**Background**

People changing shoes in a narrow hall need somewhere to sit and somewhere to leave wet shoes. We want a backless indoor shoe bench with one open shelf below the seat, for home furniture shops. It joins a hall range in oak tones and black. Customers carry it home and build it themselves.

**Goals**

- Seat two adults side by side, 500 mm each, at a seat height of 420 to 530 mm.
- Hold six pairs of shoes in a row, allowing 175 x 330 mm a pair. Boots 250 mm tall must go in from either long side.
- Keep shoes from falling out at the ends, yet let them dry: whatever closes the ends is at least half open, with no hole that admits a 7 mm probe.
- Leave 75 mm below for a broom.

**Constraints**

- Footprint at most 1,350 x 450 mm.
- Mass at most 32 kg, in one carton no thicker than 160 mm before padding.
- Seat strength after EN 12520: 1,300 N pressed 100 mm behind the front edge, anywhere along it, without permanent set. Two sitters of 780 N each must also be carried.
- Sag at most 4 mm under one 780 N sitter.
- Shelf load 200 N.
- Dripping shoes and damp cloths are normal.
- Two adults build it within an hour with ordinary hand tools.
- Volume 5,000 a year. Factory cost at most 45 euros, packed.

The maker is a mid-sized furniture firm with panel saws, routers, edge banders, solid-wood machining, upholstery, tube bending, laser cutting, presses, roll forming, welding and a paint line. It buys in castings, mouldings, glass, fasteners, wire goods and sheet products.

The designer's answer:

**What a sitter does to the bench**

1. **The front edge governs.** With supports 385 mm apart under the long edges, a load 100 mm behind the front edge puts (192.5 + 95)/385 = 75% on the front one. That is 975 N from the 1,300 N test. I size the seat's supports as if their ends were pinned, so their strength doesn't rest on the corner joints staying tight.

2. **Legs stand at the corners.** The seat overhangs them by only 1.5 mm, so no sitter's weight falls far enough outside the feet to tip the bench. At 1,202 x 400 mm over the bolt heads it leaves room in the footprint, and 450 mm legs under a 25 mm board give a 475 mm seat.

**Flat in the carton, stiff in the hall**

3. **Two welded ends, four loose long rails.** A fully welded frame can't pack into 160 mm. Twelve loose bars would pack, but every joint in both directions would depend on the customer's bolts. Welded ends stay flat and settle the stiffness across the bench for good; only the long direction relies on the customer's bolts.

4. **Open angles, not tubes.** A tube frame needs tabs for the board screws and some way to put threads inside. An angle's flange carries the board directly, and its open side leaves room for nuts. Legs and plain rails share one section, 35 x 35 x 2 mm in S235. A bench uses 5.3 m of it, or about 27 km a year, which justifies punching coil and roll forming it. One set of rolls serves the cost target.

5. **The seat rails get a lip.** Over 1,118 mm, 975 N gives 975 x 1,118/4 = 272,000 N mm. The plain angle has a section modulus of about 640 mm³, so it would see 426 MPa against a yield of 235. Turning in the lower edge, 18 mm wide overall, raises the modulus to about 1,450 mm³ and the stress falls to 188 MPa. A plain 4 mm angle would stay barely below yield, at about 230 MPa, and adds 1.1 kg a rail where the lip adds 0.3 kg. The lip stops short of the board screws, so a driver reaches them from below.

6. **The shelf rails stay plain.** All 200 N at the middle of one gives 200 x 1,118/4/640 = 87 MPa. Their webs stand 8 mm above the shelf's top and fence the shoes in. Under the seat, a plain rail would see 585 x 1,118/4/640 = 255 MPa from one sitter and bend. So the shelf rails' screw slots are 300 mm apart and the seat rails' 340 mm, and each rail meets the pilot holes of its own board only.

**A corner the customer can bolt**

7. **A gusset round each corner, top and bottom.** Each wing has three M6 bolts: one at the corner, one 40 mm along the rail and one 40 mm down the leg. The triangle stops the leg turning on the rail while its bolts don't slip, so the long sides need no diagonal. The gussets are 2.5 mm DC01 with equal wings, so one progressive die makes all 40,000 a year.

8. **A nut plate behind the leg.** A long rail ends 0.5 mm short of the leg. A 3 mm plate, spot welded inside the rail, reaches behind the leg and takes the corner bolt as well as the rail bolt. Its bent nose leads it in from 2.5 mm aside. The other bolts go into weld nuts, six in a leg and two in a short rail, so nobody holds a loose nut.

9. **One bolt size.** An M6 x 10 passes 2.5 mm of gusset and 2 mm of angle, then fills 5 mm of thread. All 48 are alike and have a locking patch. Gusset slots are 7.6 mm along the rail, to find the threads, and 6.6 mm high, to limit sway.

**Ends that air the shoes**

10. **Expanded metal.** Solid panels would keep shoes in but not dry them. Perforated sheet this open wastes most of its metal; expanded sheet is slit and stretched. The bought mesh, 0.8 mm thick with a 7.2 x 12.2 mm pitch, is 70% open and passes nothing thicker than about 5.2 mm. It laps 7 mm inside legs and short rails and is welded there, so it needs no frame of its own.

**Boards that meet water and screws**

11. **Foil-faced 25 mm MDF for both.** Solid oak doesn't fit 45 euros. If 300 mm of the seat's length works across the 385 mm span, 1,300 N gives 1,300 x 385/4/31,250 = 4 MPa, against a bending strength of about 18, so no cross member is needed. The thickness lets 3.9 x 22 mm pan-head screws go 20 mm in and end 5 mm below the face. Twelve hold each board, through slots in the flanges.

12. **The shelf drops inside its rails.** Its 2 mm PVC edging stands 1.5 mm off the webs, so drips can run to the corners. Near the corners the edging stops for the nut plates, and a 4 mm deep rebate underneath clears nuts and bolt tips. The core must be sealed there. The seat has 1 mm PVC edging all round.

**Making it**

- Legs, rails: punched flat, then roll formed. Holes stay clear of the bends. Extra stands turn the seat rails' lip.
- Nut plates, gussets: progressive dies, then tumbled.
- Boards: drilled and cut on a router from one side; the shelf is also rebated and its corners sealed.
- Edging: extruded band, cut to length, glued and trimmed.
- Bought: mesh cut to size, bolts, weld nuts, screws.

**Factory assembly**

1. Weld nuts into legs and short rails, and nut plates into long rails and seat rails.
2. Pin two legs and two short rails in a jig by their threads, at the gussets' spacing. Weld the butts from inside.
3. Weld in the mesh.
4. Powder coat the steel black with the threads masked; edge the boards; pack.

**Home assembly**

1. Screw the plain rails loosely under the shelf and the lipped rails under the seat.
2. Lay the seat face down. Slide on one end and screw it to the seat.
3. Slide in the shelf and screw it to that end. Add the other end and screw it to both boards.
4. Place the gussets and start all bolts.
5. Tighten the screws, turn the bench upright, square it on a flat floor and tighten the bolts to about 5 N m.

**Check against the brief**

- Two seats of 500 mm: met, 1,000 of 1,192 mm.
- Seat height: met, 475 mm, between 420 and 530.
- Six pairs: met, 6 x 175 = 1,050 mm by 330 mm, shelf 1,182 x 380 mm over its edging.
- 250 mm boots: met, 291 mm between the rails; the gussets reach lower only beside the legs.
- Ends: met, the mesh is 70% open (at least 50), 5.2 mm widest passage (under 7).
- Broom gap: met, 89 mm under the rails and 86 under their screws; the gussets' curves come below 75 mm only within about 11 mm of each leg.
- Footprint: met, 1,202 x 400 mm within 1,350 x 450.
- Mass: met, 27 to 28 kg of 32; 0.0226 m³ of MDF at 700 to 750 kg/m³ is 16 to 17 kg, and the steel about 11 kg.
- Carton: met, 25 + 25 + 35 + 35 = 120 mm of 160, with the gussets nested beside the ends.
- 1,300 N: not met by calculation. The rail stays below yield at 188 MPa, provided the screws hold it from twisting, but the corner joints hold at most 30 of the 57 N m asked, so they are likely to slip and keep a set.
- Two sitters: met by calculation, as the rails carry them even with pinned ends. Side by side at the front, with their weights 500 mm apart, they give 585 x 309/1,450 = 125 MPa in the rail. Both at its very middle would give 226 MPa, which is close to yield. But one sitter alone asks about 34 N m of corner joints that hold at most 30, so these need more clamping force.
- Sag: not shown yet. The rail gives 2.7 mm of the 4 with the sitter near the front edge (585 N on a rail with I = 30,400 mm⁴), before any slip in the joints, which has to be prevented or added in.
- Shelf load: met, 87 MPa of 235.
- Wet use: to be tested. The shelf's corners are the place to watch; their sealer isn't in the model yet, nor is rust protection for the blackened bolts and screws. Both have to be specified first.
- One hour's assembly: to be tested, with 48 bolts and 24 screws.
- 45 euros: not costed. The shared section, single gusset die, bought mesh and faced MDF serve it, but a full costing is due before release.
- Oak tones and black: the steel is black; boards and edging, listed as acacia, have to change to oak.

Trade-offs I accept, save the slipping joints and uncapped legs, which the model still has:

- A bolt at 5 N m clamps with about 4,200 N, less what its locking patch takes. At a friction of 0.18 and a 40 mm lever, one face holds at most 30 N m. I estimate that a 780 N sitter asks about 34 N m and the 1,300 N test about 57, so either is likely to make a joint slip, and bolts will want retightening now and then. Before release the corner joints need enough clamping force to hold the 57 N m with a margin, and a load test. That is 57/(0.18 x 0.04) = 7,900 N a bolt before any margin, nearly twice what 5 N m gives. The bolt's size and grade, the bearing under its head and a torque that customers reach by hand have to be worked out together.
- The legs' uncapped ends can mark soft floors, so they must get plastic feet.
- Eight loose gussets make 16 main parts.
- Trimming the edging needs an operation of its own.

design.py (build123d, millimetres) builds the pieces and their assembly, and ends with product, the parts list, where each made piece names the folder of its shop programs. Its other words: joins: how the copies of a body hold; order: each copy with the way it comes from, and how far; carries: the load of its use; yearly: how many are made in a year; spec: the ratings, loads, sizes and flows of such a product.

FILE: design.py
"""Flat-pack shoe bench: two welded mesh ends, four long rails, eight gussets, a seat and a shelf."""
from build123d import *


LENGTH, DEPTH, HEIGHT = 1202, 400, 475   # over the bolt heads
OPENING = 291                    # between upper and lower rails

ANGLE, ANGLE_T = 35, 2           # section of legs and rails
BEND_R = 2                       # inside the square bends; it rounds the corners a little more
LIP = 18                         # turned in along a seat rail's lower edge, which carries the tension
RAIL_GAP = 0.5                   # between a long rail's end and the leg

GUSSET, GUSSET_T = 76, 2.5       # a wing's length and height
GUSSET_ARM = 37                  # width of a wing's arm and of its tail
GUSSET_COVE_R, GUSSET_CORNER_R = 36, 1.5

BOLT_D, BOLT_L, BOLT_AF, BOLT_HEAD = 6, 10, 10, 4   # ISO 4017 M6
BOLT_HOLE = 7                    # in legs and rails
BOLT_SLOT = (7.6, 6.6)           # in the gussets: long to find the threads, narrow against sway
BOLT_EDGE = ANGLE / 2            # corner bolt, from the leg's corner and from the rail's top
BOLT_PITCH = 40                  # on to the rail bolt, and down to the tail bolt
NUT_AF, NUT_H = 10, 5            # DIN 928 M6 weld nuts inside the end frames
PLATE_W, PLATE_T, PLATE_R = 19, 3, 3   # nut plate
PLATE_TAIL = 20                  # past the rail bolt, room for a spot weld
PLATE_HEAD = 7.5                 # past the corner bolt
NOSE_L, NOSE_W, NOSE_R, NOSE_ANGLE = 3.5, 10, 3, 30   # its lead-in
COLLAR_H = 2                     # drawn up round its threads

BOARD_T = 25                     # seat and shelf
SEAT_OVERHANG = 1.5              # past legs and rails
EDGING_T, EDGE_BREAK = 1, 0.5
SHELF_EDGING_T = 2
SHELF_GAP = 1.5                  # between the shelf's edging and the rails
CORNER_ROOM = 80                 # from a leg's corner; plates and nuts take the place of the shelf's edging there
REBATE_L, REBATE_W, REBATE_H, REBATE_R = 62, 4, 21.5, 6   # under the shelf's corners, over the nuts
SCREW_D, SCREW_L, SCREW_HEAD_D, SCREW_HEAD_H = 3.9, 22, 7.4, 3.2   # board screws
PILOT_D, PILOT_DEPTH = 2.8, 20.5
SLOT_L, SLOT_W = 8, 4.5          # screw slots let the rails follow the frame's size
SCREW_INSET = 24                 # from a rail's outer face
SEAT_SCREW_PITCH, SHELF_SCREW_PITCH = 340, 300   # along a long rail; unlike, so that no plain rail fits the seat
SCREW_COUNT = 4                  # along a long rail
SCREWS_Y = (-100, 100)           # along a short rail

MESH_T, MESH_STRAND = 0.8, 1
MESH_PITCH = (7.2, 12.2)         # short and long way of a diamond
MESH_COUNT = (46, 25)            # whole diamonds; they lap 7 onto legs and short rails

HALF_X, HALF_Y = (size / 2 - BOLT_HEAD - GUSSET_T for size in (LENGTH, DEPTH))   # outer faces of legs and rails
LEG_H = HEIGHT - BOARD_T
LEVELS = (LEG_H - ANGLE - OPENING, LEG_H)                      # tops of the lower and upper rails
LONG_RAIL_L = 2 * (HALF_X - ANGLE - RAIL_GAP)
SHORT_RAIL_L = 2 * (HALF_Y - ANGLE)                            # at most; the weld fills what it lacks
BOLT_FAR = BOLT_EDGE + BOLT_PITCH
WING_BOLTS = [(BOLT_EDGE, BOLT_EDGE), (BOLT_FAR, BOLT_EDGE), (BOLT_EDGE, BOLT_FAR)]   # (along, down)
LEG_HOLES = [z - down for z in LEVELS for down in (BOLT_EDGE, BOLT_FAR)]
SEAT_SCREWS_X, SHELF_SCREWS_X = ([(i - (SCREW_COUNT - 1) / 2) * pitch for i in range(SCREW_COUNT)]
                                 for pitch in (SEAT_SCREW_PITCH, SHELF_SCREW_PITCH))
SEAT_SCREWS, SHELF_SCREWS = ([(x, s * (HALF_Y - SCREW_INSET)) for s in (-1, 1) for x in along]
                             + [(s * (HALF_X - SCREW_INSET), y) for s in (-1, 1) for y in SCREWS_Y]
                             for along in (SEAT_SCREWS_X, SHELF_SCREWS_X))
SEAT_L, SEAT_W = (2 * (half + SEAT_OVERHANG - EDGING_T) for half in (HALF_X, HALF_Y))
SHELF_L, SHELF_W = (2 * (half - ANGLE_T - SHELF_GAP - SHELF_EDGING_T) for half in (HALF_X, HALF_Y))
LONG_EDGING_L = SEAT_L + 2 * EDGING_T
LONG_SHELF_EDGING_L, SHORT_SHELF_EDGING_L = (2 * (half - CORNER_ROOM) for half in (HALF_X, HALF_Y))
PLATE_END = BOLT_PITCH + PLATE_TAIL
PLATE_SHOULDER = (PLATE_W - NOSE_W) / 2
DIAMOND_SCALE = 1 - MESH_STRAND * Vector(MESH_PITCH).length / (MESH_PITCH[0] * MESH_PITCH[1])
DIAMOND = [(i * DIAMOND_SCALE * MESH_PITCH[0] / 2, j * DIAMOND_SCALE * MESH_PITCH[1] / 2)
           for i, j in ((1, 0), (0, 1), (-1, 0), (0, -1))]
CORNERS = ((-1, -1), (1, -1), (1, 1), (-1, 1))
MITRE = Plane((0, 0, 0), z_dir=(-1, 1, 0))   # a gusset is symmetric about it


def angle_section(width, t):
    """A sheet bent square: heel at the origin, flanges along +x and +y."""
    with BuildSketch() as section:
        Polygon((0, 0), (width, 0), (width, t), (t, t), (t, width), (0, width), align=None)
        fillet(section.vertices().sort_by_distance((t, t))[0], BEND_R)
        fillet(section.vertices().sort_by_distance((0, 0))[0], BEND_R + t)
    return section.sketch


def lipped_section():
    """The angle, with the free edge of its flange along +y turned in."""
    t, inner = ANGLE_T, ANGLE - ANGLE_T
    with BuildSketch() as section:
        Polygon((0, 0), (ANGLE, 0), (ANGLE, t), (t, t), (t, inner), (LIP, inner), (LIP, ANGLE), (0, ANGLE), align=None)
        fillet(section.vertices().group_by(Axis.X)[1], BEND_R)
        fillet(section.vertices().group_by(Axis.X)[0], BEND_R + t)
    return section.sketch


def make_leg():
    """Heel on the z axis, with holes for the corner and tail bolts in both flanges."""
    with BuildPart() as leg:
        with BuildSketch():
            add(angle_section(ANGLE, ANGLE_T))
        extrude(amount=LEG_H)
        with Locations(Plane.XZ, Plane.YZ):
            with Locations(*[(BOLT_EDGE, z) for z in LEG_HOLES]):
                Hole(BOLT_HOLE / 2)
    return leg.part


def rail(section, length, half, screws):
    """Heel on the x axis, web up, the board's flange toward +y. half: from its middle to a leg's corner."""
    with BuildPart() as bar:
        with BuildSketch(Plane.YZ):
            add(section)
        extrude(amount=length / 2, both=True)
        with Locations(Plane.XZ):
            with Locations(*[(s * (half - BOLT_FAR), BOLT_EDGE) for s in (-1, 1)]):
                Hole(BOLT_HOLE / 2)
        with BuildSketch():
            with Locations(*[(x, SCREW_INSET) for x in screws]):
                SlotOverall(SLOT_L, SLOT_W, rotation=90)
        extrude(amount=ANGLE_T, mode=Mode.SUBTRACT)
    return bar.part


def make_seat_rail():
    return rail(lipped_section(), LONG_RAIL_L, HALF_X, SEAT_SCREWS_X)


def make_long_rail():
    return rail(angle_section(ANGLE, ANGLE_T), LONG_RAIL_L, HALF_X, SHELF_SCREWS_X)


def make_short_rail():
    return rail(angle_section(ANGLE, ANGLE_T), SHORT_RAIL_L, HALF_Y, SCREWS_Y)


def make_nut_plate():
    """Carries a long rail on behind the leg. The corner bolt's thread is at the origin, the rail bolt's toward +y."""
    with BuildPart() as plate:
        with BuildSketch() as body:
            with Locations((0, -PLATE_HEAD)):
                Rectangle(PLATE_W, PLATE_HEAD + PLATE_END, align=(Align.CENTER, Align.MIN))
            fillet(body.vertices().group_by(Axis.Y)[-1], PLATE_R)
            chamfer(body.vertices().group_by(Axis.Y)[0], PLATE_SHOULDER)
        extrude(amount=PLATE_T)
        revolve(plate.faces().sort_by(Axis.Y)[0], Axis((0, -PLATE_HEAD, PLATE_T + NOSE_R), (-1, 0, 0)), NOSE_ANGLE)
        extrude(plate.faces().sort_by(Axis.Y)[0], NOSE_L)
        with Locations((0, 0, PLATE_T), (0, BOLT_PITCH, PLATE_T)):
            Cylinder((BOLT_D + PLATE_T) / 2, 2 * COLLAR_H)
            Hole(BOLT_D / 2)
    return plate.part


def make_gusset():
    """Wraps a leg's heel, which is the z axis; its top edge lies at z = 0."""
    with BuildPart() as gusset:
        with BuildSketch():
            with Locations((-GUSSET_T, -GUSSET_T)):
                add(angle_section(GUSSET + GUSSET_T, GUSSET_T))
        extrude(amount=-GUSSET)
        with BuildSketch(Plane.YZ) as wing:
            Polygon((-GUSSET_T, 0), (-GUSSET_T, -GUSSET), (GUSSET_ARM, -GUSSET), (GUSSET_ARM, -GUSSET_ARM),
                    (GUSSET, -GUSSET_ARM), (GUSSET, 0), align=None)
            fillet(wing.vertices().sort_by_distance((GUSSET_ARM, -GUSSET_ARM))[0], GUSSET_COVE_R)
            for corner in ((GUSSET_ARM, -GUSSET), (GUSSET, -GUSSET_ARM), (GUSSET, 0)):
                fillet(wing.vertices().sort_by_distance(corner)[0], GUSSET_CORNER_R)
            with Locations(*[(along, -down) for along, down in WING_BOLTS]):
                SlotOverall(*BOLT_SLOT, mode=Mode.SUBTRACT)
        extrude(amount=GUSSET_T, both=True, mode=Mode.INTERSECT)
        split(bisect_by=MITRE)
        mirror(about=MITRE)
    return gusset.part


def make_mesh():
    """Expanded metal, sheared through its knuckles so that no strand ends in a prong."""
    (px, py), (columns, rows) = MESH_PITCH, MESH_COUNT
    with BuildSketch() as blank:
        Rectangle(columns * px, rows * py)
        with GridLocations(columns * px, py, 2, rows + 1):
            Polygon(*DIAMOND, align=None, mode=Mode.SUBTRACT)
        with GridLocations(px, rows * py, columns - 1, 2):
            Polygon(*DIAMOND, align=None, mode=Mode.SUBTRACT)
    holes = [Wire.make_polygon([place.position + tip for tip in DIAMOND])
             for place in [*GridLocations(px, py, columns, rows), *GridLocations(px, py, columns - 1, rows - 1)]]
    with BuildPart() as mesh:   # its twisted strands are drawn flat
        extrude(Face(blank.face().outer_wire(), holes), MESH_T, dir=(0, 0, 1), clean=False)
    return mesh.part


def board(length, width, screws):
    """Oak-faced MDF, underside at z = 0, with blind pilot holes from below."""
    with BuildPart() as panel:
        with BuildSketch():
            Rectangle(length, width)
        extrude(amount=BOARD_T)
        with BuildSketch():
            with Locations(*screws):
                Circle(PILOT_D / 2)
        extrude(amount=PILOT_DEPTH, mode=Mode.SUBTRACT)
    return panel.part


def make_seat():
    return board(SEAT_L, SEAT_W, SEAT_SCREWS)


def make_shelf():
    with BuildPart() as shelf:
        add(board(SHELF_L, SHELF_W, SHELF_SCREWS))
        outside = 2 * (REBATE_R - REBATE_W)
        with BuildSketch():
            with GridLocations(SHELF_L - REBATE_L, SHELF_W + outside, 2, 2):
                SlotCenterToCenter(REBATE_L, 2 * REBATE_R)
            with GridLocations(SHELF_L + outside, SHELF_W - REBATE_L, 2, 2):
                SlotCenterToCenter(REBATE_L, 2 * REBATE_R, rotation=90)
        extrude(amount=REBATE_H, mode=Mode.SUBTRACT)
    return shelf.part


def edging_section(t):
    return [(0, 0), (0, BOARD_T), (EDGE_BREAK - t, BOARD_T), (-t, BOARD_T - EDGE_BREAK), (-t, EDGE_BREAK), (EDGE_BREAK - t, 0)]


def edging(length, t):
    """PVC band along x, glued on at y = 0, its outer edges trimmed."""
    with BuildPart() as band:
        with BuildSketch(Plane.YZ):
            Polygon(*edging_section(t), align=None)
        extrude(amount=length / 2, both=True)
    return band.part


def make_long_edging():
    return edging(LONG_EDGING_L, EDGING_T)


def make_short_edging():
    return edging(SEAT_W, EDGING_T)


def make_long_shelf_edging():
    return edging(LONG_SHELF_EDGING_L, SHELF_EDGING_T)


def make_short_shelf_edging():
    return edging(SHORT_SHELF_EDGING_L, SHELF_EDGING_T)


def make_bolt():
    with BuildPart() as bolt:
        with BuildSketch():
            RegularPolygon(BOLT_AF / 2, 6, major_radius=False)
        extrude(amount=BOLT_HEAD)
        with BuildSketch(Plane.XZ):
            Polygon((BOLT_AF / 2, BOLT_HEAD), (BOLT_AF, BOLT_HEAD / 4), (BOLT_AF, BOLT_HEAD), align=None)
        revolve(axis=Axis.Z, mode=Mode.SUBTRACT)
        with BuildSketch():
            Circle(BOLT_D / 2)
        extrude(amount=-BOLT_L)
    return bolt.part


def make_weld_nut():
    with BuildPart() as nut:
        with BuildSketch():
            Rectangle(NUT_AF, NUT_AF)
            Circle(BOLT_D / 2, mode=Mode.SUBTRACT)
        extrude(amount=NUT_H)
    return nut.part


def make_board_screw():
    with BuildPart() as screw:
        with BuildSketch(Plane.XZ) as profile:
            Polygon((0, -SCREW_L), (SCREW_D / 2, SCREW_D - SCREW_L), (SCREW_D / 2, 0), (SCREW_HEAD_D / 2, 0),
                    (SCREW_HEAD_D / 2, SCREW_HEAD_H), (0, SCREW_HEAD_H), align=None)
            fillet(profile.vertices().sort_by_distance((SCREW_HEAD_D / 2, SCREW_HEAD_H))[0], SCREW_HEAD_H / 2)
        revolve(axis=Axis.Z)
    return screw.part


def sides(distance, *turns):
    """Upright faces of the bench: x along the face, y inward, z up."""
    return [Rot(0, 0, turn) * Pos(0, -distance) for turn in turns]


def rail_places(faces):
    """Each face's lower rail, flange down, then its upper rail, flange up."""
    return [face * place for face in faces for place in (Pos(0, 0, LEVELS[0] - ANGLE), Pos(0, 0, LEG_H) * Rot(0, 180, 0))]


if __name__ == "__main__":
    leg, gusset, mesh, nut_plate = make_leg(), make_gusset(), make_mesh(), make_nut_plate()
    long_rail, seat_rail, short_rail = make_long_rail(), make_seat_rail(), make_short_rail()
    long_edging, short_edging = make_long_edging(), make_short_edging()
    long_shelf_edging, short_shelf_edging = make_long_shelf_edging(), make_short_shelf_edging()
    bolt, weld_nut, board_screw = make_bolt(), make_weld_nut(), make_board_screw()

    corners = [Pos(i * HALF_X, j * HALF_Y) * Rot(0, 0, 90 * k) for k, (i, j) in enumerate(CORNERS)]
    fronts, ends = sides(HALF_Y, 0, 180), sides(HALF_X, 90, 270)
    faces = [(face, HALF_X) for face in fronts] + [(face, HALF_Y) for face in ends]
    lower_rails, upper_rails = rail_places(fronts)[::2], rail_places(fronts)[1::2]
    plates = [place * Pos(s * (HALF_X - BOLT_EDGE), ANGLE_T, BOLT_EDGE) * Rot(-90, 0, 90 * s)
              for place in lower_rails + upper_rails for s in (-1, 1)]
    bolts = [face * Pos(s * (half - along), -GUSSET_T, z - down) * Rot(90, 0, 0)
             for face, half in faces for z in LEVELS for s in (-1, 1) for along, down in WING_BOLTS]
    flanges = (Pos(ANGLE_T, BOLT_EDGE) * Rot(0, 90, 0), Pos(BOLT_EDGE, ANGLE_T) * Rot(-90, 0, 0))
    # A leg has nuts for the tail bolts in both flanges, and for the corner bolts in the flange at the bench's end
    leg_nuts = [corner * Pos(0, 0, z - down) * flanges[side] for k, corner in enumerate(corners) for z in LEVELS
                for side, down in ((0, BOLT_FAR), (1, BOLT_FAR), (k % 2, BOLT_EDGE))]
    rail_nuts = [place * Pos(s * (HALF_Y - BOLT_FAR), ANGLE_T, BOLT_EDGE) * Rot(-90, 0, 0)
                 for place in rail_places(ends) for s in (-1, 1)]
    shelf_z = LEVELS[0] - ANGLE + ANGLE_T
    screws = [Pos(x, y, z - ANGLE_T) * Rot(180, 0, 0)
              for z, places in ((shelf_z, SHELF_SCREWS), (LEG_H, SEAT_SCREWS)) for x, y in places]

    assembly = Compound(children=[
        *[corner * leg for corner in corners],  # Leg
        *[place * long_rail for place in lower_rails],  # Long rail
        *[place * seat_rail for place in upper_rails],  # Seat rail
        *[place * short_rail for place in rail_places(ends)],  # Short rail
        *[place * nut_plate for place in plates],  # Nut plate
        *[place * weld_nut for place in leg_nuts + rail_nuts],  # Weld nut
        *[end * Pos(0, ANGLE_T, LEVELS[0] + OPENING / 2) * Rot(-90, 0, 0) * mesh for end in ends],  # Mesh
        *[corner * Pos(0, 0, z) * gusset for corner in corners for z in LEVELS],  # Gusset
        Pos(0, 0, shelf_z) * make_shelf(),  # Shelf-1
        Pos(0, 0, LEG_H) * make_seat(),  # Seat-1
        *[side * Pos(0, 0, LEG_H) * long_edging for side in sides(SEAT_W / 2, 0, 180)],  # Long edging
        *[side * Pos(0, 0, LEG_H) * short_edging for side in sides(SEAT_L / 2, 90, 270)],  # Short edging
        *[side * Pos(0, 0, shelf_z) * long_shelf_edging for side in sides(SHELF_W / 2, 0, 180)],  # Long shelf edging
        *[side * Pos(0, 0, shelf_z) * short_shelf_edging for side in sides(SHELF_L / 2, 90, 270)],  # Short shelf edging
        *[place * bolt for place in bolts],  # Bolt
        *[place * board_screw for place in screws],  # Board screw
    ])


def copies(name, numbers):
    return [f"{name}-{n}" for n in numbers]


def put(names, way):
    return {"put": names, "from": way, "travel": 120}


DOWN, FRONT, BACK, RIGHT, LEFT = [0, 0, -1], [0, -1, 0], [0, 1, 0], [1, 0, 0], [-1, 0, 0]
LEGS, SHORT_RAILS = copies("Leg", range(1, 5)), copies("Short rail", range(1, 5))
LONG_RAILS = copies("Long rail", (1, 2)) + copies("Seat rail", (1, 2))
# What holds the threads of each leg and rail, and the way to its inside
THREADS = {**{name: copies("Weld nut", range(6 * k + 1, 6 * k + 7)) for k, name in enumerate(LEGS)},
           **{name: copies("Weld nut", (2 * k + 25, 2 * k + 26)) for k, name in enumerate(SHORT_RAILS)},
           **{name: copies("Nut plate", (2 * k + 1, 2 * k + 2)) for k, name in enumerate(LONG_RAILS)}}
INWARD = dict(zip(THREADS, [[-i, -j, 0] for i, j in CORNERS] + [LEFT, LEFT, RIGHT, RIGHT, BACK, FRONT, BACK, FRONT]))
END_FRAMES = {"right end": (copies("Leg", (2, 3)), SHORT_RAILS[:2], "Mesh-1"),
              "left end": (copies("Leg", (1, 4)), SHORT_RAILS[2:], "Mesh-2")}
EDGINGS = {"Shelf-1": copies("Short shelf edging", (1, 2)) + copies("Long shelf edging", (1, 2)),
           "Seat-1": copies("Short edging", (1, 2)) + copies("Long edging", (1, 2))}
BOARDS = {"shelf": ("Shelf-1", LONG_RAILS[:2], range(1, 9)), "seat": ("Seat-1", LONG_RAILS[2:], range(13, 21))}
SITTER = 780                     # newtons, rated; there is room for two
SEAT_TEST, SEAT_TEST_BACK = 1300, 100   # newtons of EN 12520, and how far behind the front edge
STEEL = "black paint"            # a powder coat
WOOD = "acacia"

product = {
    "name": "Shoe bench with shelf and mesh ends",
    "yearly": 5000,
    "pieces": {
        "Leg": {"folder": "leg", "material": "mild steel S235", "finish": STEEL},
        "Long rail": {"folder": "long_rail", "material": "mild steel S235", "finish": STEEL},
        "Seat rail": {"folder": "seat_rail", "material": "mild steel S235", "finish": STEEL},
        "Short rail": {"folder": "short_rail", "material": "mild steel S235", "finish": STEEL},
        "Nut plate": {"folder": "nut_plate", "material": "mild steel S235", "finish": STEEL},
        "Gusset": {"folder": "gusset", "material": "steel DC01", "finish": STEEL},
        # The boards come faced with foil on both sides
        "Shelf": {"folder": "shelf", "material": "MDF", "finish": WOOD},
        "Seat": {"folder": "seat", "material": "MDF", "finish": WOOD},
        "Long edging": {"folder": "long_edging", "material": "PVC", "finish": WOOD},
        "Short edging": {"folder": "short_edging", "material": "PVC", "finish": WOOD},
        "Long shelf edging": {"folder": "long_shelf_edging", "material": "PVC", "finish": WOOD},
        "Short shelf edging": {"folder": "short_shelf_edging", "material": "PVC", "finish": WOOD},
        # Comes bare and cut to size, and is coated with its end frame
        "Mesh": {"bought": f"expanded metal {MESH_PITCH[1]} x {MESH_PITCH[0]} x {MESH_STRAND} x {MESH_T}, cut to size",
                 "material": "steel DC01", "finish": STEEL},
        "Bolt": {"bought": f"ISO4017 M{BOLT_D}x{BOLT_L} with locking patch", "finish": "blackened steel"},
        "Weld nut": {"bought": f"square weld nut DIN 928 M{BOLT_D}", "material": "mild steel S235", "finish": STEEL,
                     "threads": [{"male": False, "d": BOLT_D, "pitch": 1, "from": [0, 0, 0], "to": [0, 0, NUT_H]}]},
        "Board screw": {"bought": f"TAPPING {SCREW_D}x{SCREW_L}", "finish": "blackened steel"},
    },
    "joins": [
        # The nuts are projection welded; a nut plate has a spot weld on each side of the rail bolt
        *[[thread, name, "weld"] for name in THREADS for thread in THREADS[name]],
        # MIG butts, laid from inside and short of the mesh; the outer faces lie on the jig's copper and stay flat
        *[[name, post, "weld"] for posts, rails, _ in END_FRAMES.values() for name in rails for post in posts],
        # Resistance welds on the mesh's knuckles
        *[[panel, name, "weld"] for posts, rails, panel in END_FRAMES.values() for name in posts + rails],
        # Hot melt
        *[[band, panel, "glue"] for panel in EDGINGS for band in EDGINGS[panel]],
    ],

    "order": [
        *[{"group": name, "steps": [{"put": [name]}, put(THREADS[name], INWARD[name])]} for name in THREADS],
        # The jig's pins hold legs and rails by their threads, at a gusset's spacing
        *[{"group": end, "steps": [{"put": ["@" + posts[0]]}, *[put(["@" + name], INWARD[name]) for name in rails],
                                   put(["@" + posts[1]], BACK), put([panel], INWARD[rails[0]])]}
          for end, (posts, rails, panel) in END_FRAMES.items()],
        # The steel is coated by now. Screws and bolts stay a turn slack until all are started
        *[{"group": unit, "steps": [{"put": [panel]},
                                    *[put([band], way) for band, way in zip(EDGINGS[panel], (RIGHT, LEFT, FRONT, BACK))],
                                    *[put(["@" + name], DOWN) for name in rails], put(copies("Board screw", numbers), DOWN)]}
          for unit, (panel, rails, numbers) in BOARDS.items()],
        # With the seat face down, each end is screwed to the boards at once, so the bench stands before it is bolted
        {"put": ["@seat"]}, put(["@left end"], LEFT), put(copies("Board screw", (21, 22)), DOWN),
        put(["@shelf"], RIGHT), put(copies("Board screw", (9, 10)), DOWN),
        put(["@right end"], RIGHT), put(copies("Board screw", (11, 12, 23, 24)), DOWN),
        *[put(copies("Gusset", (2 * k + 1, 2 * k + 2)), [i, j, 0]) for k, (i, j) in enumerate(CORNERS)],
        *[put(copies("Bolt", range(12 * k + 1, 12 * k + 13)), way) for k, way in enumerate((FRONT, BACK, RIGHT, LEFT))],
    ],
    "carries": [{"on": ["Seat-1"], "newtons": 2 * SITTER}, {"on": ["Shelf-1"], "newtons": 200}],
    "spec": {"size": [LENGTH, DEPTH, HEIGHT], "grams": 26800,
             "loads": [{"on": "Seat-1", "newtons": SEAT_TEST, "way": DOWN, "at": [0, SEAT_TEST_BACK - HALF_Y, HEIGHT]}]},
}
